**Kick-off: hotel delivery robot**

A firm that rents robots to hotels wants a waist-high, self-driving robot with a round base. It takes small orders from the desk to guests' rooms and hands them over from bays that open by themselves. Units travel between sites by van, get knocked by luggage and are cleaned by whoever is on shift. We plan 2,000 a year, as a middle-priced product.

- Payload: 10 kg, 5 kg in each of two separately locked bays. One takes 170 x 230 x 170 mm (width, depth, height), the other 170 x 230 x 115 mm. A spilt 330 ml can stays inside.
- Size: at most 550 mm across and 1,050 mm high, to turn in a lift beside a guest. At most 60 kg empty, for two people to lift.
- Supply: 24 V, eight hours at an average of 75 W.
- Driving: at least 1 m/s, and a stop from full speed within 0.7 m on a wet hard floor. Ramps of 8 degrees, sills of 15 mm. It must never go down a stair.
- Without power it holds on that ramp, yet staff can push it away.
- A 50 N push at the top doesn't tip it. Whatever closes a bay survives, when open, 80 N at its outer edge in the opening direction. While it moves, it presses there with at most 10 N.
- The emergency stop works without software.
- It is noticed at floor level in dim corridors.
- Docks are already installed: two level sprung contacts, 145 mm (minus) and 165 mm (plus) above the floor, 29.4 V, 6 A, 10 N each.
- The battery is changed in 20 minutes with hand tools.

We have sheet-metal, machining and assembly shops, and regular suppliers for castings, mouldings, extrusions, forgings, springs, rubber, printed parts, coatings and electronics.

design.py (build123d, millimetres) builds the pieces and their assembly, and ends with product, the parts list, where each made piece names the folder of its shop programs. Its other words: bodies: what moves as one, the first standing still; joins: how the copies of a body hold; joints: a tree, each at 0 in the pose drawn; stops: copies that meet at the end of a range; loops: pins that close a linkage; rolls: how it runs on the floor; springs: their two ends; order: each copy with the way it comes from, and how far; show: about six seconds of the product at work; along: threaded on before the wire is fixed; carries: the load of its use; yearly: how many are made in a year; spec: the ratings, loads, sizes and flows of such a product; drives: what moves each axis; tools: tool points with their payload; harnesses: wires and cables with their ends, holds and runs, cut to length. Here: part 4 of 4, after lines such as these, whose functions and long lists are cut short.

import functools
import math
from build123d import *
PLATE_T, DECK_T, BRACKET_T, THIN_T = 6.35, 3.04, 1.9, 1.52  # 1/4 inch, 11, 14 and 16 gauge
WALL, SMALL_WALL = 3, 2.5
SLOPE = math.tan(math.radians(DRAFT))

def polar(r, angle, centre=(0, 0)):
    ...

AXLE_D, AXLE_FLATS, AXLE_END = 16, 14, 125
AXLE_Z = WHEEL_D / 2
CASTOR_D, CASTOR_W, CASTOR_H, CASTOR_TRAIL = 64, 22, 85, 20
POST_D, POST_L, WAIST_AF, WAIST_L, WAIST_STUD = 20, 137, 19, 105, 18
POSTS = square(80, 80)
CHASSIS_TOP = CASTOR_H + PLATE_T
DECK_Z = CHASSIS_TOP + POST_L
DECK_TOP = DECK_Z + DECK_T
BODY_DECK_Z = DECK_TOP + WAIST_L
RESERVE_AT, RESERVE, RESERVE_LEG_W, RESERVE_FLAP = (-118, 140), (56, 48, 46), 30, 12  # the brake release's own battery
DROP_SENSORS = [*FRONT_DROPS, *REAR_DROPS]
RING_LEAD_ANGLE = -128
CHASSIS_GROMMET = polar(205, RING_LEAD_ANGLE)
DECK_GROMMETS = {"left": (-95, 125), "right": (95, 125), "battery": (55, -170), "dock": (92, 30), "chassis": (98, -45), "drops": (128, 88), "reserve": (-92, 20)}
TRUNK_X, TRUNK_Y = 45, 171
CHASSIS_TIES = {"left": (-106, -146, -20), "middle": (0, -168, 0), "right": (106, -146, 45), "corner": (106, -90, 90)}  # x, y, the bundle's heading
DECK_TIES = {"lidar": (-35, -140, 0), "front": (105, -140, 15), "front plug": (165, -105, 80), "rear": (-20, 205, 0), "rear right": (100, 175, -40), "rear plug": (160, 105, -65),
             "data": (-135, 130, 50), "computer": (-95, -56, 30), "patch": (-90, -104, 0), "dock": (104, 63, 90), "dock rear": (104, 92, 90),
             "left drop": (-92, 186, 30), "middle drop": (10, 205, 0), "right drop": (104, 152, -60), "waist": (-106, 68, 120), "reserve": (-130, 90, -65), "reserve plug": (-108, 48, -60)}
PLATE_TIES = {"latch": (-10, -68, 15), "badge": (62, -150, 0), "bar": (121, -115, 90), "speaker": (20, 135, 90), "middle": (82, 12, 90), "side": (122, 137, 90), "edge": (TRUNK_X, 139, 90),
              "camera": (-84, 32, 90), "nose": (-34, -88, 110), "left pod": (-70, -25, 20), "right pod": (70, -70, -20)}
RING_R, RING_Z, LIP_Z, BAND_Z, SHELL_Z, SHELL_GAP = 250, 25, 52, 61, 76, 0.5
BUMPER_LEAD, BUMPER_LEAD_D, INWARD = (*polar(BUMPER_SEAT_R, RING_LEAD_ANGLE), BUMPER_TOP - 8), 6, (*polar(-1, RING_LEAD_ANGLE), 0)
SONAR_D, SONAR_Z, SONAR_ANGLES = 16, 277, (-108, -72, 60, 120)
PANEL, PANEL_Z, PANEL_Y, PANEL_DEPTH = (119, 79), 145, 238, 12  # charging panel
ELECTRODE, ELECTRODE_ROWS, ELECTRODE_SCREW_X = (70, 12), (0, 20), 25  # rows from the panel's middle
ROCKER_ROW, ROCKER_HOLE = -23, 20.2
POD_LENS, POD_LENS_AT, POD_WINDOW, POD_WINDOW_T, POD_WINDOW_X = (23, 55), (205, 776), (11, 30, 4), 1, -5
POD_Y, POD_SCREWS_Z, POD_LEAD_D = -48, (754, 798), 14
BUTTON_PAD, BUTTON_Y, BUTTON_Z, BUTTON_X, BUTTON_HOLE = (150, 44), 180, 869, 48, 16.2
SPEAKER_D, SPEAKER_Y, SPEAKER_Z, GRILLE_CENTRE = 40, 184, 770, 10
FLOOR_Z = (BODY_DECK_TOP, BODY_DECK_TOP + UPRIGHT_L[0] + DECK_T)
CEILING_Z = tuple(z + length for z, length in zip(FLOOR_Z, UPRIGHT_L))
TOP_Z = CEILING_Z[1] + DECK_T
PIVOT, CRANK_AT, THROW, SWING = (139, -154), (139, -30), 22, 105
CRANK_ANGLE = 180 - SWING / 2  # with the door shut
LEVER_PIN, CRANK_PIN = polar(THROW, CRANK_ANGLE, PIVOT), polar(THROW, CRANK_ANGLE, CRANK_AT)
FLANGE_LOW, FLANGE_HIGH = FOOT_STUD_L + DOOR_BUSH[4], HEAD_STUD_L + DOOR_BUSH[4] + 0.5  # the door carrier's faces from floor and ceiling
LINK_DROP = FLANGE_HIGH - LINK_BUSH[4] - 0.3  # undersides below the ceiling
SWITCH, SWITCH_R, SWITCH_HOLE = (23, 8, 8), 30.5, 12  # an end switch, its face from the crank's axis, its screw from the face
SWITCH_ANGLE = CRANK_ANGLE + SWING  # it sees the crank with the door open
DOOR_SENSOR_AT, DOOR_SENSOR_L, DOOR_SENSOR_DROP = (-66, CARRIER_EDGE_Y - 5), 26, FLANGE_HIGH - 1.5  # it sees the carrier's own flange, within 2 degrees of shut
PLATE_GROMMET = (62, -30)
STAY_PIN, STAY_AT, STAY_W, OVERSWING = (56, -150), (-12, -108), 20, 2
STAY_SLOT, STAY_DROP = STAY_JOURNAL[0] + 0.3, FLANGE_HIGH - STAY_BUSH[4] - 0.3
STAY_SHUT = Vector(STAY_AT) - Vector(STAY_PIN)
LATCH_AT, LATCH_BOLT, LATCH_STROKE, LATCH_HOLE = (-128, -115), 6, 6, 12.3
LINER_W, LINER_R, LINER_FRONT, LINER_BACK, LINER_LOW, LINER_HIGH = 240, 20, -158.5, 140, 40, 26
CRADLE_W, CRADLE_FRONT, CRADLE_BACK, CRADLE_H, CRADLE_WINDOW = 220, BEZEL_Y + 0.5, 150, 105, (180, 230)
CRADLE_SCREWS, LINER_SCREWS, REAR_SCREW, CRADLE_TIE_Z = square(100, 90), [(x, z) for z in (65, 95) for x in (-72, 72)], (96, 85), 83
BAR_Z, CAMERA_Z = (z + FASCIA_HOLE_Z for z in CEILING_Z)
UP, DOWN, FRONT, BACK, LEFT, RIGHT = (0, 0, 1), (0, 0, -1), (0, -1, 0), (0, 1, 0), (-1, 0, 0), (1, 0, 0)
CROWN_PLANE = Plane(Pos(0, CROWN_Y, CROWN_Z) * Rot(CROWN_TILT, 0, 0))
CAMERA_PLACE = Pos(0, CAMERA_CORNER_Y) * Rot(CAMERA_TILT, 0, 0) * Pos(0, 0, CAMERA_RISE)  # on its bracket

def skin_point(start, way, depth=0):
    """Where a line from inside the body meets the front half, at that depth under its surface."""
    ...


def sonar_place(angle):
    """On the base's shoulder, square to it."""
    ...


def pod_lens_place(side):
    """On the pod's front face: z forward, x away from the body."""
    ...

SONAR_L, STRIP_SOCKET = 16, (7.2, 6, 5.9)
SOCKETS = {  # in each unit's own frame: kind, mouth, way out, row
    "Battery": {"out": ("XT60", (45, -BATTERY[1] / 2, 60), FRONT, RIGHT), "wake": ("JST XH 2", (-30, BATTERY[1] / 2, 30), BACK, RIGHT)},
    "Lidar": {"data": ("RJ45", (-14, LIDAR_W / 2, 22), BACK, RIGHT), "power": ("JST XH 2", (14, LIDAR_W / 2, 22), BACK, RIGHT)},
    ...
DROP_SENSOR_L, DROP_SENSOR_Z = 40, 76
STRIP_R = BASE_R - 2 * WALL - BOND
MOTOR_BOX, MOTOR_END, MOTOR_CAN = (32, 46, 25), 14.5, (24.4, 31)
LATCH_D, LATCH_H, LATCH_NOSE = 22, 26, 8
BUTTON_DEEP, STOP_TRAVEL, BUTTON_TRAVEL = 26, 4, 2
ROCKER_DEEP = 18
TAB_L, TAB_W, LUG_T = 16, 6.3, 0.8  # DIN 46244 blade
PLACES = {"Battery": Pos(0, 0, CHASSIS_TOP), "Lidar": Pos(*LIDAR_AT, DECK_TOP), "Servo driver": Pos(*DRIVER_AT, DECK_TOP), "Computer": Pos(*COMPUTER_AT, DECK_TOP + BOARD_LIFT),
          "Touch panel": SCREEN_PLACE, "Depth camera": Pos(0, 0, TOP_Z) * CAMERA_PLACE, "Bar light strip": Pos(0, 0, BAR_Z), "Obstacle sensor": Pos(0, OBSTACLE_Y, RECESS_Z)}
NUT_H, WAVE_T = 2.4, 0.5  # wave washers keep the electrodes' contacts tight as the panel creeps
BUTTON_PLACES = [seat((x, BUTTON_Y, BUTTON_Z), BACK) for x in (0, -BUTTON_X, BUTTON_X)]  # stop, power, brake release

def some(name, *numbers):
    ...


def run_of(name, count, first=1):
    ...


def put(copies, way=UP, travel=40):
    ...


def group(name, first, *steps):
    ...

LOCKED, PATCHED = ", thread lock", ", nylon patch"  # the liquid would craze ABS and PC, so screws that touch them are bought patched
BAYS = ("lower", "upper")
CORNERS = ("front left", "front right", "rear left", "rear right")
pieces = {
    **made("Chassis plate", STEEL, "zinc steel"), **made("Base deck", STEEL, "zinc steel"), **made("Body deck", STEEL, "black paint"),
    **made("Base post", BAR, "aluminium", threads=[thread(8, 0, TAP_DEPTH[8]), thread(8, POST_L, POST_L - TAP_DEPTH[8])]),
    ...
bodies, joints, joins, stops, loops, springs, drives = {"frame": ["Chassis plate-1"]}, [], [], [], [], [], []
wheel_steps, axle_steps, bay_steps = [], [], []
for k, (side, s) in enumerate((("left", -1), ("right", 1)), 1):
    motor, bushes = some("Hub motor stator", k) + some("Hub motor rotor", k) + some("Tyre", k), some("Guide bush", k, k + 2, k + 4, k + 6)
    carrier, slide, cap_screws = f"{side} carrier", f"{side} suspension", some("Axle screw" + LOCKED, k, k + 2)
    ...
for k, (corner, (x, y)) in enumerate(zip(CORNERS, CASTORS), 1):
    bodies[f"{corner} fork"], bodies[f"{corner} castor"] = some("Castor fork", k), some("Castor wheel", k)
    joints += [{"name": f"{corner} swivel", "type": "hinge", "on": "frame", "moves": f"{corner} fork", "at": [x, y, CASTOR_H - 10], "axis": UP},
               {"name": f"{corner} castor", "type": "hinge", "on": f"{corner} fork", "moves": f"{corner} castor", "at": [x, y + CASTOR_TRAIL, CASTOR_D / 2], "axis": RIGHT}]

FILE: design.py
for k, (bay, z) in enumerate(zip(BAYS, CEILING_Z), 1):
    skin_copy, carrier, guard, foam, bin_copy = (f"{bay.title()} {piece}-1" for piece in ("door", "door carrier", "hinge guard", "seal", "liner"))
    door_pin, crank_pin = some("Link pin" + LOCKED, k, k + 2)
    stay_pin, stay_nut, guard_fixings = f"Stay pin-{k}", f"Stay pin nut{LOCKED}-{k}", run_of("Guard screw" + PATCHED, 2, 2 * k - 1)
    clutch = [f"{name}-{k}" for name in ("Friction washer", "Crank", "Disc spring", "Clutch nut" + LOCKED)]
    plate_nuts, cradle_nuts, fascia_nuts = (run_of(f"{name} clinch nut", 2, 2 * k - 1) for name in ("Plate", "Cradle", "Fascia"))
    motor, latch = [f"Door motor-{k}", f"Door motor shaft-{k}"], [f"Latch solenoid-{k}", f"Latch bolt-{k}"]
    bodies[f"{bay} door"] = [carrier, skin_copy, guard, *guard_fixings, foam, door_pin, stay_pin, stay_nut, *some("Door bush", k, k + 2), *run_of("Door screw", 4, 4 * k - 3)]
    bodies[f"{bay} crank"] = [*clutch, f"Clutch hub-{k}", motor[1], f"Set screw-{k}", crank_pin]
    bodies[f"{bay} stay"] = [f"Stay-{k}", f"Stay bush-{k}"]
    bodies[f"{bay} link"] = [f"Link-{k}", *some("Link bush", k, k + 2)]
    bodies[f"{bay} bolt"] = latch[1:]
    joins += [[foam, carrier, "glue"], *[[f"Door bush-{n}", carrier, "press"] for n in (k, k + 2)], *[[f"Link bush-{n}", f"Link-{k}", "press"] for n in (k, k + 2)],
              [f"Stay bush-{k}", f"Stay-{k}", "press"], [f"Spill tray-{k}", bin_copy, "rests"]]
    joins += [[nut, f"{sheet}-{k}", "press"] for sheet, nuts in (("Bay plate", plate_nuts), ("Cradle", cradle_nuts), ("Fascia bracket", fascia_nuts)) for nut in nuts]
    joints += [{"name": f"{bay} latch", "type": "slide", "on": "frame", "moves": f"{bay} bolt", "at": [*LATCH_AT, z], "axis": UP, "range": [0, LATCH_STROKE]},
               {"name": f"{bay} door", "type": "hinge", "on": "frame", "moves": f"{bay} door", "at": [*PIVOT, z - FLANGE_HIGH], "axis": UP, "range": [0, SWING], "after": {f"{bay} latch": LATCH_STROKE}},
               {"name": f"{bay} crank", "type": "hinge", "on": "frame", "moves": f"{bay} crank", "at": [*CRANK_AT, z], "axis": UP},
               {"name": f"{bay} link", "type": "hinge", "on": f"{bay} crank", "moves": f"{bay} link", "at": [*CRANK_PIN, z - LINK_DROP + DECK_T / 2], "axis": UP},
               {"name": f"{bay} stay", "type": "hinge", "on": f"{bay} door", "moves": f"{bay} stay", "at": [*STAY_PIN, z - STAY_DROP + DECK_T / 2], "axis": UP}]
    stops += [{"joint": f"{bay} door", "at": 0, "between": [carrier, f"Head stud-{k + 2}"]}]
    loops += [{"between": [f"{bay} link", f"{bay} door"], "at": [*LEVER_PIN, z - LINK_DROP + DECK_T / 2], "axis": UP},
              {"between": [f"{bay} stay", "frame"], "type": "slot", "at": [*STAY_AT, z - STAY_DROP + DECK_T / 2], "axis": UP, "along": STAY_SHUT.normalized()}]
    drives += [{"joint": f"{bay} door", "by": motor, "rated": 1, "peak": 1.9, "speed": 48},
               {"joint": f"{bay} latch", "by": latch, "rated": 1.5, "peak": 5, "speed": 100}]  # at full stroke, and drawn home
    if bay == "lower":  # its ceiling is the next bay's floor
        pressed, on_plate = [put(run_of("Plate clinch nut", 4, 5), DOWN)], [put("Foot stud-2"), put(run_of("Upper upright", 4)), put(run_of("Upright screw" + LOCKED, 4, 9), DOWN), put("Head stud-1", DOWN)]
    else:
        pressed, on_plate = [], [put("Head stud-2", DOWN), put(some("Stud screw" + LOCKED, 3))]
        behind = Plane(CAMERA_PLACE).y_dir
        on_plate += [group("camera", "Camera bracket-1", put("Depth camera-1", -behind), put(run_of("Camera screw" + LOCKED, 2), behind)), put("@camera"), put(run_of("Mount screw" + LOCKED, 2))]
    bay_steps += [
        group(f"{bay} cradle", f"Cradle-{k}", put(cradle_nuts, FRONT)),
        put(f"@{bay} cradle", UP, 300), put(run_of("Cradle screw" + LOCKED, 4, 4 * k - 3)), put(bin_copy, UP, 300), put(run_of("Liner screw", 4, 4 * k - 3), BACK), put(f"Spill tray-{k}", FRONT, 300),
        group(f"{bay} door", carrier, put(f"Door bush-{k}", DOWN), put(f"Door bush-{k + 2}"), put(skin_copy, FRONT, 60), put(run_of("Door screw", 4, 4 * k - 3), BACK), put(foam, BACK, 60),
              put(guard, BACK, 60), put(guard_fixings, BACK),
              group(f"{bay} link", f"Link-{k}", put(f"Link bush-{k}", DOWN), put(f"Link bush-{k + 2}")), put(f"@{bay} link"), put(door_pin),
              group(f"{bay} stay", f"Stay-{k}", put(f"Stay bush-{k}", DOWN)), put(f"@{bay} stay"), put(stay_pin), put(stay_nut, DOWN),
              put(f"Stay stud-{k}"), put(f"Stay washer-{k}", DOWN), put(some("Stay screw" + LOCKED, k), DOWN)),
        {"put": [f"@{bay} door"], "path": [[0, 0, 6], [0, -200, 0]]},
        group(f"{bay} ceiling", f"Bay plate-{k}", put(plate_nuts), *pressed, put(f"Deck grommet-{len(DECK_GROMMETS) + k}"), put(motor), put(run_of("Motor screw" + LOCKED, 4, 4 * k - 3), DOWN),
              put(f"Clutch hub-{k}", DOWN), put(f"Set screw-{k}", (*polar(-1, CRANK_ANGLE), 0)), *[put(copy, DOWN) for copy in clutch],
              put(f"End switch-{k}", DOWN), put(some("Switch screw" + LOCKED, k), DOWN), put(f"Door sensor-{k}"), put(f"Sensor nut-{len(DROP_SENSORS) + k}"),
              put(f"Door buffer-{k}", DOWN), put(some("Buffer nut" + LOCKED, k)),
              put(latch), put(some("Latch nut" + LOCKED, k), DOWN), put(f"Head stud-{k + 2}", DOWN), put(some("Stud screw" + LOCKED, k)), *on_plate,
              group(f"{bay} fascia", f"Fascia bracket-{k}", put(fascia_nuts, BACK)), put(f"@{bay} fascia", FRONT), put(run_of("Bracket screw" + LOCKED, 2, 2 * k + 1), DOWN)),
        put(f"@{bay} ceiling", UP, 60), put(run_of("Upright screw" + LOCKED, 4, 8 * k - 3)), put(crank_pin, DOWN, 12), put(some("Stud nut" + LOCKED, k)),
    ]

for name, copy, place, travel in zip(("stop button", "power button", "brake release"), ("Emergency stop head-1", "Push button-1", "Push button-2"), BUTTON_PLACES, (STOP_TRAVEL, BUTTON_TRAVEL, BUTTON_TRAVEL)):
    bodies[name] = [copy]
    joints += [{"name": name, "type": "slide", "on": "frame", "moves": name, "at": place.position, "axis": FRONT, "range": [0, travel]}]

joins += [[a, b, "glue"] for a, b in (
    ("Battery pad-1", "Battery box-1"), ("Floor ring-1", "Skirt ring-1"), ("Floor light strip-1", "Floor ring-1"), ("Bumper strip-1", "Floor ring-1"), ("Rub strip-1", "Skirt ring-1"), ("Cap frame-1", "Cap-1"),
    ("Touch panel-1", "Cap-1"), ("Pod lens-1", "Left pod-1"), ("Pod lens-2", "Right pod-1"), ("Pod window-1", "Pod lens-1"), ("Pod window-2", "Pod lens-2"), ("Badge oval-1", "Badge-1"),
    ("Sensor window-1", "Front base shell-1"), ("Pod pane-1", "Left pod-1"), ("Pod pane-2", "Right pod-1"),
    ("Speaker-1", "Rear shell-1"), *[(trim, "Front shell-1") for trim in ("Camera window-1", "Bar light strip-1", "Bar lens-1", "Bar lens-2", "Badge-1")])]
joins += [[f"{name}-{k}", f"Guide-{k}", how] for name, how in (("Rebound ring", "press"), ("Guide circlip", "snap")) for k in range(1, 5)]
joins += [["Main switch-1", "Charging panel-1", "snap"], *[[f"Ultrasonic sensor-{k}", f"{'Front' if k < 3 else 'Rear'} base shell-1", "snap"] for k in range(1, 5)]]
joins += [[nut, sheet, "press"] for sheet, nuts in (("Charging bracket-1", run_of("Bracket clinch nut", 4)), ("Base deck-1", run_of("Deck clinch nut", 4)),
                                                    ("Body deck-1", run_of("Deck clinch nut", 10, 5)), ("Bay plate-1", run_of("Plate clinch nut", 4, 5))) for nut in nuts]
joins += [[copy, "Cap-1", "press"] for copy in run_of("Cap insert", 4)] + [[f"Pod insert-{k}", f"{'Left' if k < 3 else 'Right'} pod-1", "press"] for k in range(1, 5)]

sonar_steps = [put(f"Ultrasonic sensor-{k}", Plane(sonar_place(angle)).z_dir) for k, angle in enumerate(SONAR_ANGLES, 1)]
joiner_steps = [put(run_of("Joiner screw" + PATCHED, 2, 2 * k + 1), way) for k, way in enumerate((LEFT, RIGHT, LEFT, RIGHT))]
order = [
    {"put": ["Chassis plate-1"]}, put("Chassis grommet-1"), put(run_of("Drop sensor", len(DROP_SENSORS))), put(run_of("Sensor nut", len(DROP_SENSORS))),
    put(run_of("Base post", 4)), put(run_of("Post screw" + LOCKED, 4), DOWN),
    *[put([f"Castor {part}-{k}" for part in ("plate", "fork", "wheel")], DOWN) for k in range(1, 5)], put(run_of("Castor screw" + LOCKED, 16), DOWN, 90),
    *wheel_steps, *axle_steps, *[put(copies, UP, 100) for copies in (run_of("Seat washer", 4), run_of("Bump sleeve", 4), run_of("Spring", 4), run_of("Seat washer", 4, 5))], put(run_of("Guide circlip", 4), FRONT, 25),
    group("battery box", "Battery box-1", put("Battery pad-1", DOWN, 140)), put("@battery box", UP, 150), put(run_of("Box screw" + LOCKED, 4)),
    put("Reserve battery-1"), put("Reserve box-1", UP, 60), put(run_of("Box screw" + LOCKED, 2, 5)),
    group("obstacle sensor", "Sensor bracket-1", put("Obstacle sensor-1", FRONT), put(run_of("Sensor screw" + PATCHED, 2), BACK)), put("@obstacle sensor"), put(run_of("Sensor bracket screw" + LOCKED, 2)),
    put("Battery-1", BACK, 370), group("charging bracket", "Charging bracket-1", put(run_of("Bracket clinch nut", 4), FRONT)), put("@charging bracket", BACK, 120), put(run_of("Bracket screw" + LOCKED, 2)),
    group("deck", "Base deck-1", put(run_of("Deck clinch nut", 4), DOWN), put(run_of("Deck grommet", len(DECK_GROMMETS))), put("Lidar-1"), put(run_of("Lidar screw" + PATCHED, 4), DOWN), put(run_of("Shell standoff", 4)), put(run_of("Shell standoff screw" + LOCKED, 4), DOWN),
          put(run_of("Board standoff", 12))),
    put("@deck"), put(run_of("Guide screw" + LOCKED, 4, 5)), put(run_of("Waist post", 4)),
    put("Servo driver-1"), put(run_of("Driver screw" + LOCKED, 4)), put(["Power board-1", "Control board-1", "Computer-1"], UP, 110), put(run_of("Board screw", 12)),
    group("skirt", "Skirt ring-1", put("Floor ring-1", DOWN), put("Floor light strip-1", DOWN), put("Bumper strip-1", DOWN), put("Rub strip-1")), put("@skirt", DOWN, 100), put(run_of("Skirt screw" + PATCHED, 6), DOWN),
    group("front base", "Front base shell-1", put("Sensor window-1", FRONT), *sonar_steps[:2], put(some("Shell joiner", 1, 2), RIGHT), put(some("Shell joiner", 3, 4), LEFT), *joiner_steps[:2]), put("@front base", FRONT, 260),
    group("rear base", "Rear base shell-1", *sonar_steps[2:]), put("@rear base", BACK, 260), *joiner_steps[2:],
    group("charging panel", "Charging panel-1", put(run_of("Electrode", 2), BACK), put(run_of("Electrode screw", 4), BACK),
          put(run_of("Terminal tab", 2), FRONT), put(run_of("Electrode washer", 4), FRONT), put(run_of("Electrode nut", 4), FRONT), put("Main switch-1", BACK)),
    put("@charging panel", BACK), put(run_of("Panel screw", 4), BACK), put("Top shell-1", UP, 60), put(run_of("Top shell washer", 4)), put(run_of("Top shell screw" + PATCHED, 4)),
    group("body deck", "Body deck-1", put(run_of("Deck clinch nut", 10, 5), DOWN), put("Trunk grommet-1"), put("Foot stud-1"), put(some("Stud nut" + LOCKED, 3), DOWN), put("Collar-1"), put(run_of("Collar screw" + PATCHED, 4)),
          put(run_of("Lower upright", 4)), put(run_of("Upright screw" + LOCKED, 4), DOWN)),
    put("@body deck"), put(run_of("Body screw" + LOCKED, 4)), *bay_steps,
    put(run_of("Board standoff", 4, 13)), put("Body board-1"), put(run_of("Board screw", 4, 13)),
    group("cap", "Cap-1", put(run_of("Cap insert", 4), DOWN), put("Cap frame-1", DOWN), put("Touch panel-1", CROWN_PLANE.z_dir), put(run_of("Short cap standoff", 2) + run_of("Long cap standoff", 2), DOWN)),
    *[group(f"{side} pod", f"{side.title()} pod-1", put(run_of("Pod insert", 2, 2 * k - 1), (-s, 0, 0)),
            group(f"{side} lens", f"Pod lens-{k}", put(f"Pod window-{k}", BACK), put(f"Pod board-{k}", BACK), put(run_of("Pod board screw", 2, 2 * k - 1), -Plane(pod_lens_place(s)).z_dir)),
            put(f"@{side} lens", FRONT), put(f"Pod pane-{k}", FRONT)) for k, side, s in ((1, "left", -1), (2, "right", 1))],
    group("front", "Front shell-1", put("@left pod", LEFT), put(some("Pod screw", 1, 2), RIGHT), put("@right pod", RIGHT), put(some("Pod screw", 3, 4), LEFT)),
    put("@front", FRONT, 260), put(run_of("Front screw", 4), FRONT), put(run_of("Foot screw" + PATCHED, 2)), put("Camera window-1", FRONT), put("Bar light strip-1", FRONT, 80), put(run_of("Bar lens", 2), FRONT, 80),
    put("Badge-1", FRONT), put("Badge oval-1", FRONT),
    put("@cap", UP, 80), *[{"put": some("Standoff screw" + LOCKED, k, k + 2), "path": [[0, 0, -15], [s * 100, 0, 0]]} for k, s in ((1, -1), (2, 1))],  # from the open sides
    group("rear", "Rear shell-1", put("Speaker-1", FRONT), put(["Emergency stop body-1", "Emergency stop head-1"], BACK), *[put([f"Push button body-{k}", f"Push button-{k}"], BACK) for k in (1, 2)],
          put(run_of("Button nut", 3), FRONT)),
    put("@rear", BACK, 260), put(run_of("Rear screw", 4), BACK, 60),
]

# ======== Electrics
# Rails
#   VBAT      24 V (21 to 29.4) from the pack, whose BMS wakes on the main switch: 14 A, 28 A for seconds
#   VDRIVE    VBAT through a 20 A fuse and the drive relay: 10 A, 24 A for seconds. The control board switches the precharge on, closes the relay when VDRIVE is within 4 V of the pack,
#             and switches it off again; the driver's enable follows the relay's coil
#   VDOCK     29.4 V 6 A from the electrodes, through a 10 A fuse, blocking diodes and a shunt: the electrodes are dead off the dock, and a flat pack charges with all else off
#   STANDBY   for the power button and the brake release alone, through a diode each from VBAT (5 A fuse and a 1.1 A resetting one) and from RESERVE
#   RESERVE   24 V 0.75 Ah of NiMH, trickle-charged from +24V and watched by the control board: an hour of brake release with the pack flat, tripped, switched off or taken out
#   +24V      VBAT through a 5 A fuse and the power switch, which the power button closes and the control board holds or lets go: 3.5 A
#   DOOR_FEED +24V through a 2 A fuse, for the latches. DOOR_24V is DOOR_FEED through the stop's second contact: 1.3 A with both doors stalled
#   STOP_BACK +24V through a 1.1 A resetting fuse and the stop's first contact: relay coil, brakes, precharge and the driver's enable, 0.8 A
#   +12V      power board, 3 A converter: computer 1.3 A, lidar 0.35 A, control board 0.25 A, floor light 0.6 A. Body board, 3 A converter: touch panel 0.85 A, light bar 0.25 A, door sensors
#   +5V, +3V3 on the control and body boards: sonars, obstacle sensor, pods, CAN and logic, 0.5 and 0.3 A
# Loads and inputs
#   Hub motors, their encoders and Hall sensors: servo driver. Their spring brakes, 0.33 A each to lift: power board; Left motor, Right motor
#   Door motors (DRV8870, 1 A limit, current read) and encoders, latches (MOSFETs) and bolt contacts, door sensors, end switches, light bar: body board; Lower door, Upper door
#     A bay counts as locked when its door sensor sees the carrier and its bolt is out: so near shut, only the tongue's hole lets it out
#     The encoder slows the door before either stop; a door whose current rises on the way opens again
#   Emergency stop: without software it drops the drive relay and the driver's enable, lets the brakes fall in (0.4 m from full speed, loaded; 0.55 m on a wet floor) and cuts the door motors
#   Power button, and the brake release, which lifts the brakes while it is held, also with the robot dead: power board; Buttons, Trunk, Waist, Reserve
#   Lidar, depth camera, touch panel: computer; Lidar data, Trunk. Speaker: touch panel; Speaker
#   Sonars (RS485): control board; Front sonars, Rear sonars. Obstacle sensor (RS485), drop sensors, bumper, floor light: control board; Chassis, Rear drops
#     Full speed, which takes 0.55 m to stop on a wet floor, is for floor that the depth camera has seen; elsewhere 0.35 m/s (52 mm), so that the drop sensors stop it in time
#     The obstacle sensor stops it short of a foot. The bumper alone guards only the creep of 0.1 m/s (under 6 mm), at which it reverses, docks and passes close by
#   Pods' distance sensors and lamps: body board; Left pod, Right pod. CAN joins computer, servo driver, control board and body board; driver and body board terminate it
PINS = {  # the nets of each plug, from pin 1
    "battery": ["GND", "VBAT"], "drive": ["GND", "VDRIVE"], "dock": ["GND", "VDOCK"], "12 V": ["+12V", "GND"], "brake": ["BRAKE", "GND"], "reserve": ["RESERVE", "GND", None],
    "CAN": [None, "CANH", "CANL", "GND"], "drive bus": ["ENABLE", "CANH", "CANL", "GND"],
    "link": ["+12V", "GND", "CANH", "CANL", "POWER_HOLD", "DRIVE_ON", "BRAKE_OFF", "CHARGE_SENSE", "BATTERY_SENSE", "DOCK_SENSE", "STOP_SENSE", "PRECHARGE_ON", "DRIVE_SENSE", "RESERVE_SENSE"],
    "trunk": ["+24V", "CANH", "STANDBY", "POWER_KEY", "GND", "CANL", "STOP_BACK", "RELEASE_KEY"], "sonar": ["+5V", "GND", "RS485_A", "RS485_B"],
    "chassis": [*(net for k in (1, 2, 3, 4) for net in ("SENSOR_12V", "GND", f"DROP{k}")), "BUMPER", "GND", "FLOOR_12V", "FLOOR_LIGHT", "+5V", "GND", "RS485_A", "RS485_B"],
    "rear drops": [net for k in (5, 6) for net in ("SENSOR_12V", "GND", f"DROP{k}")],
    "buttons": ["STOP_OUT", "STOP_BACK", "DOOR_FEED", "DOOR_24V", "POWER_KEY", "STANDBY", "RELEASE_KEY", "STANDBY"], "bar": ["BAR_12V", "BAR_LIGHT"],
    **{f"door {k}": [f"MOTOR{k}_A", f"MOTOR{k}_B", "SENSOR_12V", "GND", f"ENC{k}_A", f"ENC{k}_B", "DOOR_FEED", f"LATCH{k}", f"BOLT{k}", "GND",
                     "SENSOR_12V", "GND", f"SHUT{k}", "SENSOR_12V", "GND", f"OPEN{k}"] for k in (1, 2)},
    **{f"pod {k}".strip(): ["+5V", "GND", f"SDA{k}", f"SCL{k}", "POD_LIGHT"] for k in ("", 1, 2)},
}
COLOURS = ("red", "black", "yellow", "green", "blue", "white", "orange", "violet", "grey", "brown", "pink", "white-red", "white-blue", "white-green")
PAIR, MINUS_FIRST, TRUNK_COLOURS = COLOURS[:2], ("black", "red"), ("red", "yellow", "orange", "blue", "black", "green", "white", "grey")
SENSOR_COLOURS = ("brown", "blue", "black")
FEEDBACK = ("ENC_5V", "ENC_GND", "ENC_A", "ENC_B", "HALL_5V", "HALL_GND", "HALL_U", "HALL_V", "HALL_W", "NTC", "SCREEN")
BUS_CABLE = {"kind": "4x0.14 twisted cable", "d": 3.2}


def header(board, ref, **more):
    return {"board": board if "-" in board else f"{board} board-1", "ref": ref, **more}


def socket(unit, name, **more):
    (kind, at, out, row), frame = SOCKETS[unit][name], Plane(PLACES[unit])
    return {"on": f"{unit}-1", "by": kind, "at": frame.from_local_coords(at), "out": frame.from_local_coords(out) - frame.origin, "row": frame.from_local_coords(row) - frame.origin, **more}


def end(copy, at, out, by="lead", **more):
    return {"on": copy, "by": by, "at": at, "out": out, **more}


def tie(copy, slots, z, **more):
    return {"tie": copy, "at": (*slots[:2], z), "along": (*polar(1, slots[2]), 0), **more}


def cradle_tie(bay, side, d, **more):
    return {"tie": f"Cradle-{bay + 1}", "at": (side * TRUNK_X, CRADLE_BACK + BRACKET_T + d / 2, FLOOR_Z[bay] + CRADLE_TIE_Z), "along": UP, **more}


def wires(a, b, nets, size, amps, colours=COLOURS, first=1):
    """From that pin of end a onward, to the pins of end b in turn."""
    return [[net, f"{a}.{first + k}", f"{b}.{k + 1}", f"{size} {colours[k]}", amps] for k, net in enumerate(nets[first - 1:][:len(colours)]) if net]


def sleeved(*via, cover="braid"):
    return {"via": list(via), "cover": cover}


def harness(name, after, ends, holds, runs, wires=(), cables=()):
    return {"name": name, "after": after, "ends": ends, "holds": holds, "runs": runs, "wires": list(wires), "cables": list(cables)}


def cores(nets, amps, first=1):
    """A cable's cores, from that pin of its first end onward."""
    return [[net, str(first + k), str(k + 1), "screen" if net == "SCREEN" else COLOURS[k], amps] for k, net in enumerate(nets)]


def trunk_wires(a, b):
    return [wire for wire in wires(a, b, PINS["trunk"], "AWG20", 2, TRUNK_COLOURS) if not wire[0].startswith("CAN")]


def can_pair(a, b):
    pair = [[net, str(k), str(k), colour, 0.05] for k, (net, colour) in enumerate(zip(PINS["trunk"], TRUNK_COLOURS), 1) if net.startswith("CAN")]
    return {"kind": "2x0.25 twisted pair cable", "d": 4, "from": a, "to": b, "cores": pair}


def motor_harness(k, side, s):
    """The feedback has a screened cable of its own, with the screen earthed at the driver."""
    post, hole = POSTS[k + 1], DECK_GROMMETS[side]
    return harness(
        f"{side.title()} motor", "Servo driver-1",
        {"hub": end(f"Hub motor stator-{k}", (s * AXLE_END, 0, AXLE_Z), (-s, 0, 0), pitch=0.6), "phases": socket("Servo driver", side), "sense": socket("Servo driver", f"{side} sense"),
         "brake": header("Power", f"J{k + 9}", after="Power board-1", keyed="alike: one output")},
        {"post": {"tie": f"Base post-{k + 2}", "at": (post[0] + s * (POST_D / 2 + 5), post[1], 184), "along": (0, 1, 0.5)}, "fork": {"at": (*hole, DECK_TOP + 25), "along": UP}},
        [sleeved("hub", 165, (s * 100, 0, 90), (s * 92, 15, 130), "post", 100, (*hole, DECK_Z - 4), "fork"), ["fork", 90, (s * 80, 122, 300), "phases"], ["fork", 150, (s * 68, 119, 314), "sense"],
         sleeved("fork", 140, (s * 80, 100, 290), (s * 50, 62, 280), "brake", cover="twisted")],
        [*wires("hub", "phases", "UVW", "AWG16 silicone", 8, ("yellow", "green", "blue")), *wires("hub", "brake", [*"UVW", *FEEDBACK, *PINS["brake"]], "AWG24", 0.4, PAIR, 4 + len(FEEDBACK))],
        [{"kind": "10x0.08 screened twisted robot cable", "d": 4.8, "from": "hub", "to": "sense", "cores": cores(FEEDBACK, 0.05, 4)}])

def sonar_harness(name, sensors, refs, ties, runs):
    """The leads let the shell out by 80 mm, to be unplugged."""
    places = {f"s{k}": Plane(sonar_place(SONAR_ANGLES[k - 1])) for k in sensors}
    return harness(
        name, "@rear base",
        {**{key: end(f"Ultrasonic sensor-{key[1]}", p.offset(-SONAR_L).origin, -p.z_dir, "JST GH 4", row=p.x_dir, keyed="alike: one bus") for key, p in places.items()},
         **{ref: header("Control", ref, keyed="alike: one bus") for ref in refs}},
        {key: tie("Base deck-1", DECK_TIES[key], DECK_TOP + 3) for key in ties}, runs,
        cables=[{**BUS_CABLE, "from": ref, "to": key, "cores": cores(PINS["sonar"], 0.03)} for ref, key in zip(refs, places)])


def door_harness(k, ends, holds, runs, more_wires=()):
    """It is tied to its bay plate on the bench."""
    z, top, nets = CEILING_Z[k - 1], CEILING_Z[k - 1] + DECK_T, PINS[f"door {k}"]
    return harness(
        f"{BAYS[k - 1].title()} door", f"@{BAYS[k - 1]} fascia",
        {"plug": header("Body", f"J{k + 3}", after="Body board-1", keyed="by the length of its branch"),
         "motor": end(f"Door motor-{k}", (CRANK_AT[0], CRANK_AT[1] + MOTOR_BOX[1] - MOTOR_END + MOTOR_CAN[1], top + MOTOR_BOX[2] / 2), BACK),
         "latch": end(f"Latch solenoid-{k}", (LATCH_AT[0] + LATCH_D / 2, LATCH_AT[1], top + 8), RIGHT),
         "shut": end(f"Door sensor-{k}", (*DOOR_SENSOR_AT, z - DOOR_SENSOR_DROP + DOOR_SENSOR_L), UP),
         "open": end(f"End switch-{k}", (*polar(SWITCH_R + SWITCH[0], SWITCH_ANGLE, CRANK_AT), z - SWITCH[2] / 2), (*polar(1, SWITCH_ANGLE), 0)), **ends},
        {"left": tie(f"Bay plate-{k}", PLATE_TIES["latch"], top + 2.4), "middle": tie(f"Bay plate-{k}", PLATE_TIES["middle"], top + 2.8), **holds},
        [["open", 140, (78, -68, z - 14), (66, -40, z - 16), (*PLATE_GROMMET, z - 3), (*PLATE_GROMMET, top + 5), "middle"],
         ["latch", 125, "left", 150, (60, -50, z + 6), (82, -25, z + 6), "middle"], *runs],
        [*wires("plug", "motor", nets, "AWG24", 0.65, PAIR), *wires("plug", "motor", nets, "AWG26", 0.02, COLOURS[:6])[2:], *wires("plug", "latch", nets, "AWG24", 0.17, ("orange", "white", "grey", "black"), 7),
         *wires("plug", "shut", nets, "AWG26", 0.02, SENSOR_COLOURS, 11), *wires("plug", "open", nets, "AWG26", 0.02, SENSOR_COLOURS, 14), *more_wires])


def drop_ends(*numbers):
    return {f"drop{k}": end(f"Drop sensor-{k}", (*DROP_SENSORS[k - 1], DROP_SENSOR_Z + DROP_SENSOR_L), UP) for k in numbers}


def drop_wires(plug, *numbers):
    return [wire for n, k in enumerate(numbers) for wire in wires("plug", f"drop{k}", PINS[plug], "AWG26", 0.02, SENSOR_COLOURS, 3 * n + 1)]


def pod_harness(k, side, s):
    z = POD_LENS_AT[1]
    return harness(
        f"{side.title()} pod", "@front", {"pod": header(f"Pod board-{k}", "J1", after=f"Pod board-{k}"), "plug": header("Body", f"J{k + 6}", keyed="by its side")},
        {"plate": tie("Bay plate-2", PLATE_TIES[f"{side} pod"], TOP_Z + 2),
         "shell": {"by": "tape", "on": "Front shell-1", "at": skin_point((0, POD_Y - 8, TOP_Z - 18), (s, 0, 0), WALL + 1.7), "along": UP, "after": f"@{side} pod"}},
        [sleeved("pod", 110, (s * 200, POD_Y - 5, z), (s * 172, POD_Y, z), "shell", 148, (s * 174, POD_Y - 8, TOP_Z + 8), (s * 125, POD_Y - 12, TOP_Z + 8), "plate", (85, 125)[k - 1], "plug", cover="sleeve")],
        wires("plug", "pod", [a if a == b else f"{a}>{b}" for a, b in zip(PINS[f"pod {k}"], PINS["pod"])], "AWG26", 0.1))


PATCH_CABLE = {"kind": "Cat6 slim patch cable", "d": 3.8}
WAIST_PAIR = {"by": "Micro-Fit 2x4", "at": (-118, 112, DECK_TOP + 9), "row": UP}
LUG_Y, BUTTON_BACK = PANEL_Y - SMALL_WALL - NUT_H - LUG_T / 2, BUTTON_Y - BUTTON_DEEP
harnesses = [
    motor_harness(1, "left", -1), motor_harness(2, "right", 1),
    harness("Battery", "Power board-1", {"pack": socket("Battery", "out"), "plug": header("Power", "J1", fitted_in_place=True, keyed="too short to reach the driver")}, {},
            [["pack", 295, (*DECK_GROMMETS["battery"], 175), (*DECK_GROMMETS["battery"], DECK_TOP + 15), (48, -125, 272), (42, -75, 305), "plug"]],
            wires("plug", "pack", PINS["battery"], "AWG12 silicone", 13, MINUS_FIRST)),
    harness("Drive supply", "Power board-1", {"plug": header("Power", "J2", keyed="the other sex"), "driver": socket("Servo driver", "power")}, {}, [["plug", 115, (5, 77, 308), "driver"]],
            wires("plug", "driver", PINS["drive"], "AWG12 silicone", 10, MINUS_FIRST)),
    harness("Drive bus", "Power board-1", {"plug": header("Power", "J8"), "driver": socket("Servo driver", "can")}, {}, [sleeved("plug", 105, (29, 82, 288), "driver", cover="twisted")],
            wires("plug", "driver", PINS["drive bus"], "AWG26", 0.05)),
    harness("Board link", "Power board-1", {"power": header("Power", "J6"), "control": header("Control", "J1")}, {}, [["power", 100, (90, -4, 280), "control"]],
            wires("power", "control", PINS["link"], "AWG22", 0.85)),
    harness("Computer", "Power board-1", {"supply": header("Power", "J4"), "bus": header("Power", "J9"), "power": socket("Computer", "power"), "can": socket("Computer", "can")},
            {"deck": tie("Base deck-1", DECK_TIES["computer"], DECK_TOP + 2)},
            [["supply", 75, (-68, -38, 268), "deck"], sleeved("bus", 80, (-68, -25, 264), "deck", cover="twisted"), ["deck", 90, (-138, -78, 252), "power"], sleeved("deck", 70, (-126, -72, 252), "can", cover="twisted")],
            [*wires("supply", "power", PINS["12 V"], "AWG22", 1.3), *wires("bus", "can", PINS["CAN"], "AWG26", 0.05)]),
    harness("Lidar supply", "Power board-1", {"plug": header("Power", "J5"), "lidar": socket("Lidar", "power")}, {}, [sleeved("plug", 120, (14, -70, 268), "lidar", cover="twisted")],
            wires("plug", "lidar", PINS["12 V"], "AWG22", 0.35)),
    harness("Lidar data", "Power board-1", {"lidar": socket("Lidar", "data"), "computer": socket("Computer", "lidar")}, {"deck": tie("Base deck-1", DECK_TIES["patch"], DECK_TOP + 2)},
            [["lidar", 105, (-30, -102, 248), "deck", 115, (-155, -105, 255), "computer"]], cables=[{**PATCH_CABLE, "from": "lidar", "to": "computer"}]),
    harness("Dock", "Power board-1",
            {"plug": header("Power", "J3"), **{pole: end(f"Terminal tab-{n}", (ELECTRODE_SCREW_X - TAB_L + 4, LUG_Y, PANEL_Z + row), LEFT, "spade 6.3", row=UP)
                                              for pole, n, row in zip(("minus", "plus"), (1, 2), ELECTRODE_ROWS)}},
            {"fork": {"at": (20, 180, 185), "along": (0.7, -0.7, 0)}, **{key: tie("Base deck-1", DECK_TIES[key], DECK_Z - 3) for key in ("dock", "dock rear")}},
            [["minus", 105, (-14, 222, 148), (-15, 195, 165), "fork"], ["plus", 95, (-14, 222, 162), (-10, 200, 180), "fork"],
             ["fork", 140, (74, 130, 216), "dock rear", 30, "dock", 158, (96, 42, DECK_Z - 16), (*DECK_GROMMETS["dock"], DECK_Z - 6), (*DECK_GROMMETS["dock"], 270), (72, 32, 288), "plug"]],
            [["GND", "plug.1", "minus.1", "AWG16 silicone black", 6], ["VDOCK", "plug.2", "plus.1", "AWG16 silicone red", 6]]),
    harness("Main switch", "Power board-1", {"pack": socket("Battery", "wake"), "switch": end("Main switch-1", (0, PANEL_Y - ROCKER_DEEP, PANEL_Z + ROCKER_ROW), FRONT, "spade 4.8", row=RIGHT, pitch=7)}, {},
            [["pack", 140, (-50, 165, 115), "switch"]], wires("pack", "switch", ["WAKE", "WAKE_BACK"], "AWG22", 0.01)),
    harness("Reserve", "Power board-1", {"plug": header("Power", "J12"), "pack": end("Reserve battery-1", (RESERVE_AT[0] - 21, RESERVE_AT[1] - RESERVE[1] / 2, CHASSIS_TOP + 30), FRONT)},
            {key: tie("Base deck-1", DECK_TIES[key], DECK_Z - 1.8) for key in ("reserve", "reserve plug")},
            [sleeved("pack", 130, (-140, 104, 150), (-140, 110, 205), "reserve", 50, "reserve plug", 140, (-99, 32, DECK_Z - 13), (*DECK_GROMMETS["reserve"], DECK_Z - 4), (*DECK_GROMMETS["reserve"], 258), (-74, 10, 275), "plug", cover="sleeve")],
            wires("plug", "pack", PINS["reserve"], "AWG24", 0.7, PAIR)),
    harness("Chassis", "@skirt",
            {"plug": header("Control", "J6", fitted_in_place=True), **drop_ends(1, 2, 3, 4), "obstacle": socket("Obstacle sensor", "bus"),
             "bumper": end("Bumper strip-1", BUMPER_LEAD, INWARD), "light": end("Floor light strip-1", (*polar(STRIP_R - 2, RING_LEAD_ANGLE), LIP_Z + 1.5), INWARD)},
            {**{key: tie("Chassis plate-1", slots, CHASSIS_TOP + 3) for key, slots in CHASSIS_TIES.items()}, "post": {"tie": "Base post-2", "at": (*polar(POST_D / 2 + 4.2, 50, POSTS[1]), 186), "along": UP}},
            [["drop1", 90, (-150, -135, 130), "left"], ["obstacle", 100, (-8, -188, 126), (-26, -172, 108), "middle"],
             *[[key, length, (*CHASSIS_GROMMET, CASTOR_H - 8), (*CHASSIS_GROMMET, CHASSIS_TOP + 8), (-124, -146, 104), "left"] for key, length in (("bumper", 130), ("light", 110))],
             sleeved("left", 112, "middle", 114, "right"), ["drop2", 95, (-38, -198, 132), "middle"], ["drop3", 115, (58, -204, 132), (84, -172, 104), "right"], ["drop4", 105, (145, -135, 130), "corner"],
             sleeved("right", 60, "corner", 115, (100, -62, 120), "post", 160, (*DECK_GROMMETS["chassis"], DECK_Z - 8), (*DECK_GROMMETS["chassis"], DECK_TOP + 25), (120, -49, 280), "plug")],
            [*drop_wires("chassis", 1, 2, 3, 4), *wires("plug", "bumper", PINS["chassis"], "AWG26", 0.01, ("white", "grey"), 13), *wires("plug", "light", PINS["chassis"], "AWG24", 0.6, PAIR, 15)],
            [{**BUS_CABLE, "from": "plug", "to": "obstacle", "cores": cores(PINS["sonar"], 0.2, 17)}]),
    harness("Rear drops", "Power board-1", {"plug": header("Control", "J7"), **drop_ends(5, 6)}, {key: tie("Base deck-1", DECK_TIES[f"{key} drop"], DECK_Z - 1.8) for key in ("left", "middle", "right")},
            [["drop5", 130, (-104, 182, 200), "left", 107, "middle", 114, "right"], ["drop6", 145, (88, 184, 205), "right"],
             ["right", 180, (126, 104, DECK_Z - 14), (*DECK_GROMMETS["drops"], DECK_Z - 4), (*DECK_GROMMETS["drops"], 262), (134, 70, 278), "plug"]], drop_wires("rear drops", 5, 6)),
    sonar_harness("Front sonars", (1, 2), ("J2", "J3"), ("lidar", "front", "front plug"),
                  [["s1", 170, (-75, -175, 270), (-105, -150, 250), (-70, -138, 236), "lidar", 143, "front", 80, "front plug", 105, (161, -70, 280), "J2"],
                   ["s2", 170, (75, -175, 282), (88, -125, 272), (68, -128, 245), "front"], ["front plug", 105, (176, -70, 280), "J3"]]),
    sonar_harness("Rear sonars", (3, 4), ("J4", "J5"), ("rear", "rear right", "rear plug"),
                  [["s4", 140, (-88, 170, 255), (-75, 200, 242), "rear", 132, (55, 203, 235), "rear right", 97, (125, 140, 235), "rear plug", 110, (176, 70, 280), "J5"],
                   ["s3", 190, (92, 155, 280), (118, 118, 280), (128, 160, 255), "rear plug"], ["rear plug", 110, (161, 70, 280), "J4"]]),
    # The body parts from the base at this plug pair and at the computer's two sockets, all behind the rear base shell
    harness("Waist", "Power board-1", {"power": header("Power", "J7"), "pair": {**WAIST_PAIR, "out": FRONT, "mates": "Trunk.power"}}, {"deck": tie("Base deck-1", DECK_TIES["waist"], DECK_TOP + 3.5)},
            [sleeved("power", 125, (-50, 44, 285), (-90, 52, 250), "deck", 40, "pair")], trunk_wires("power", "pair"), [can_pair("power", "pair")]),
    harness("Trunk", "@rear base",
            {"power": {**WAIST_PAIR, "out": BACK, "mates": "Waist.pair"}, "net": socket("Computer", "screen"), "usb": socket("Computer", "camera"), "body": header("Body", "J1", after="Body board-1"),
             "screen": socket("Touch panel", "data", after="@cap"), "camera": socket("Depth camera", "data", after="Body board-1")},
            {"deck": tie("Base deck-1", DECK_TIES["data"], DECK_TOP + 3.5), "waist": {"at": (-TRUNK_X, TRUNK_Y, BODY_DECK_Z - 12), "along": UP},
             **{bay: cradle_tie(k, -1, 11, after=f"@{bay} cradle") for k, bay in enumerate(BAYS)}, "top": {"at": (-TRUNK_X - 20, CRADLE_BACK + 10, TOP_Z - 15), "along": UP},
             **{key: tie("Bay plate-2", PLATE_TIES[slots], TOP_Z + 2, after="Body board-1") for key, slots in (("plate", "camera"), ("nose", "nose"))}},
            [sleeved("power", 140, (-98, 146, 262), (-62, 160, 280), "waist"), ["net", 80, "deck"], ["usb", 70, "deck"], ["deck", 150, (-85, 166, 256), "waist"], sleeved("waist", 103, "lower", 277, "upper", 132, "top"),
             sleeved("top", 135, (-64, 130, 865), (-52, 105, 889), "body"), ["top", 150, (-72, 135, 890), (-64, 105, 913), "screen"],
             ["top", 150, (-70, 156, 843), (-78, 125, 853), "plate", 150, (-50, -45, 847), "nose", 88, "camera"]],
            trunk_wires("power", "body"),
            [can_pair("power", "body"), {**PATCH_CABLE, "from": "net", "to": "screen"}, {"kind": "USB cable", "d": 3.8, "from": "usb", "to": "camera", "amps": 0.4}]),
    door_harness(1, {"bar plug": header("Body", "J6", after="Body board-1"), "bar": socket("Bar light strip", "power")},
                 {"badge": tie("Bay plate-1", PLATE_TIES["badge"], FLOOR_Z[1] + 1.5), "front": tie("Bay plate-1", PLATE_TIES["bar"], FLOOR_Z[1] + 1.5), "side": tie("Bay plate-1", PLATE_TIES["side"], FLOOR_Z[1] + 3.8),
                  "cradle": cradle_tie(1, 1, 7.6, after="@upper cradle"), "edge": tie("Bay plate-2", PLATE_TIES["edge"], TOP_Z + 3.8, after="@upper ceiling")},
                 [["shut", 145, (-52, -146, BAR_Z + 13), (0, -140, BAR_Z - 2), "badge"],
                  ["bar", 130, (-10, -152, BAR_Z), "badge", 90, (108, -148, BAR_Z), "front", 140, (100, -60, BAR_Z), "middle"], ["middle", 140, (98, 48, 625), (119, 90, 624), "side"], ["motor", 110, (128, 55, 622), "side"],
                  sleeved("side", 156, (114, 160, 622), (60, 160, 645), "cradle", 163, (TRUNK_X, 162, TOP_Z - 8), "edge"), ["edge", 85, (43, 105, 877), "plug"], ["edge", 95, (60, 98, 875), "bar plug"]],
                 wires("bar plug", "bar", PINS["bar"], "AWG24", 0.25)),
    door_harness(2, {}, {"fork": {"at": (88, 50, TOP_Z + 30), "along": (-0.5, 0, 1)}},
                 [["shut", 125, (-62, -130, TOP_Z + 22), (-48, -85, TOP_Z + 8), "left"], ["middle", 55, "fork"], ["motor", 75, (120, 54, 847), "fork"], ["fork", 45, "plug"]]),
    pod_harness(1, "left", -1), pod_harness(2, "right", 1),
    harness("Screen supply", "@cap", {"plug": header("Body", "J2"), "screen": socket("Touch panel", "power")}, {}, [sleeved("plug", 100, (-16, 92, 900), "screen", cover="twisted")],
            wires("plug", "screen", PINS["12 V"], "AWG22", 0.85)),
    harness("Buttons", "@cap",
            {"plug": header("Body", "J3"), **{key: end(copy, (x, BUTTON_BACK, BUTTON_Z), FRONT, "spade 2.8", row=RIGHT, pitch=4)
                                             for key, copy, x in (("stop", "Emergency stop body-1", 0), ("power", "Push button body-1", -BUTTON_X), ("release", "Push button body-2", BUTTON_X))}},
            {"fork": {"at": (3, 104, 890), "along": (0, 1, 0.5)}}, [["plug", 45, "fork"], ["fork", 80, "stop"], ["fork", 95, "power"], ["fork", 95, "release"]],
            [*wires("plug", "stop", PINS["buttons"], "AWG22", 1.3, ("orange", "white", "red", "violet")), *wires("plug", "power", PINS["buttons"], "AWG24", 0.01, ("blue", "brown"), 5),
             *wires("plug", "release", PINS["buttons"], "AWG24", 0.8, ("grey", "brown"), 7)]),
    harness("Speaker", "@cap", {"screen": socket("Touch panel", "speaker"), "speaker": end("Speaker-1", (0, SPEAKER_Y - 8, SPEAKER_Z), FRONT)}, {"plate": tie("Bay plate-2", PLATE_TIES["speaker"], TOP_Z + 1)},
            [sleeved("screen", 130, (24, 85, 905), (24, 108, 850), "plate", 130, (15, 165, 830), (0, 152, 780), "speaker", cover="twisted")], wires("screen", "speaker", ["SPEAKER+", "SPEAKER-"], "AWG26", 0.5)),
]

product = {
    "name": "Hotel delivery robot",
    "yearly": 2000,
    "pieces": pieces, "bodies": bodies, "joins": joins, "joints": joints, "stops": stops, "loops": loops, "springs": springs, "drives": drives, "order": order, "harnesses": harnesses,
    "rolls": {"along": FRONT, "wheels": [["left wheel", "Tyre-1"], ["right wheel", "Tyre-2"], *[[f"{corner} castor", f"Castor wheel-{k}"] for k, corner in enumerate(CORNERS, 1)]]},
    "tools": [{"on": f"{bay.title()} liner-1", "at": [0, 0, z + LINER_LOW - LINER_FRONT * SLOPE + SMALL_WALL], "payload_kg": 5} for bay, z in zip(BAYS, FLOOR_Z)],
    "carries": [{"on": [f"{bay.title()} liner-1"], "newtons": 50} for bay in BAYS],
    "show": [{"light": True, "seconds": 0.4}, {"move": {"roll": 600}, "seconds": 1.6}, {"move": {"lower latch": LATCH_STROKE, "upper latch": LATCH_STROKE}, "seconds": 0.2},
             {"move": {"lower door": SWING, "upper door": SWING}, "seconds": 2.2}, {"move": {"lower door": 0, "upper door": 0}, "seconds": 2.2},
             {"move": {"lower latch": 0, "upper latch": 0}, "seconds": 0.2}, {"move": {"roll": 0}, "seconds": 1.4}],
    "spec": {"size": [2 * RING_R, 2 * RING_R, 945], "grams": 50000, "volts": 24, "watts": 75, "run_hours": 8},
}
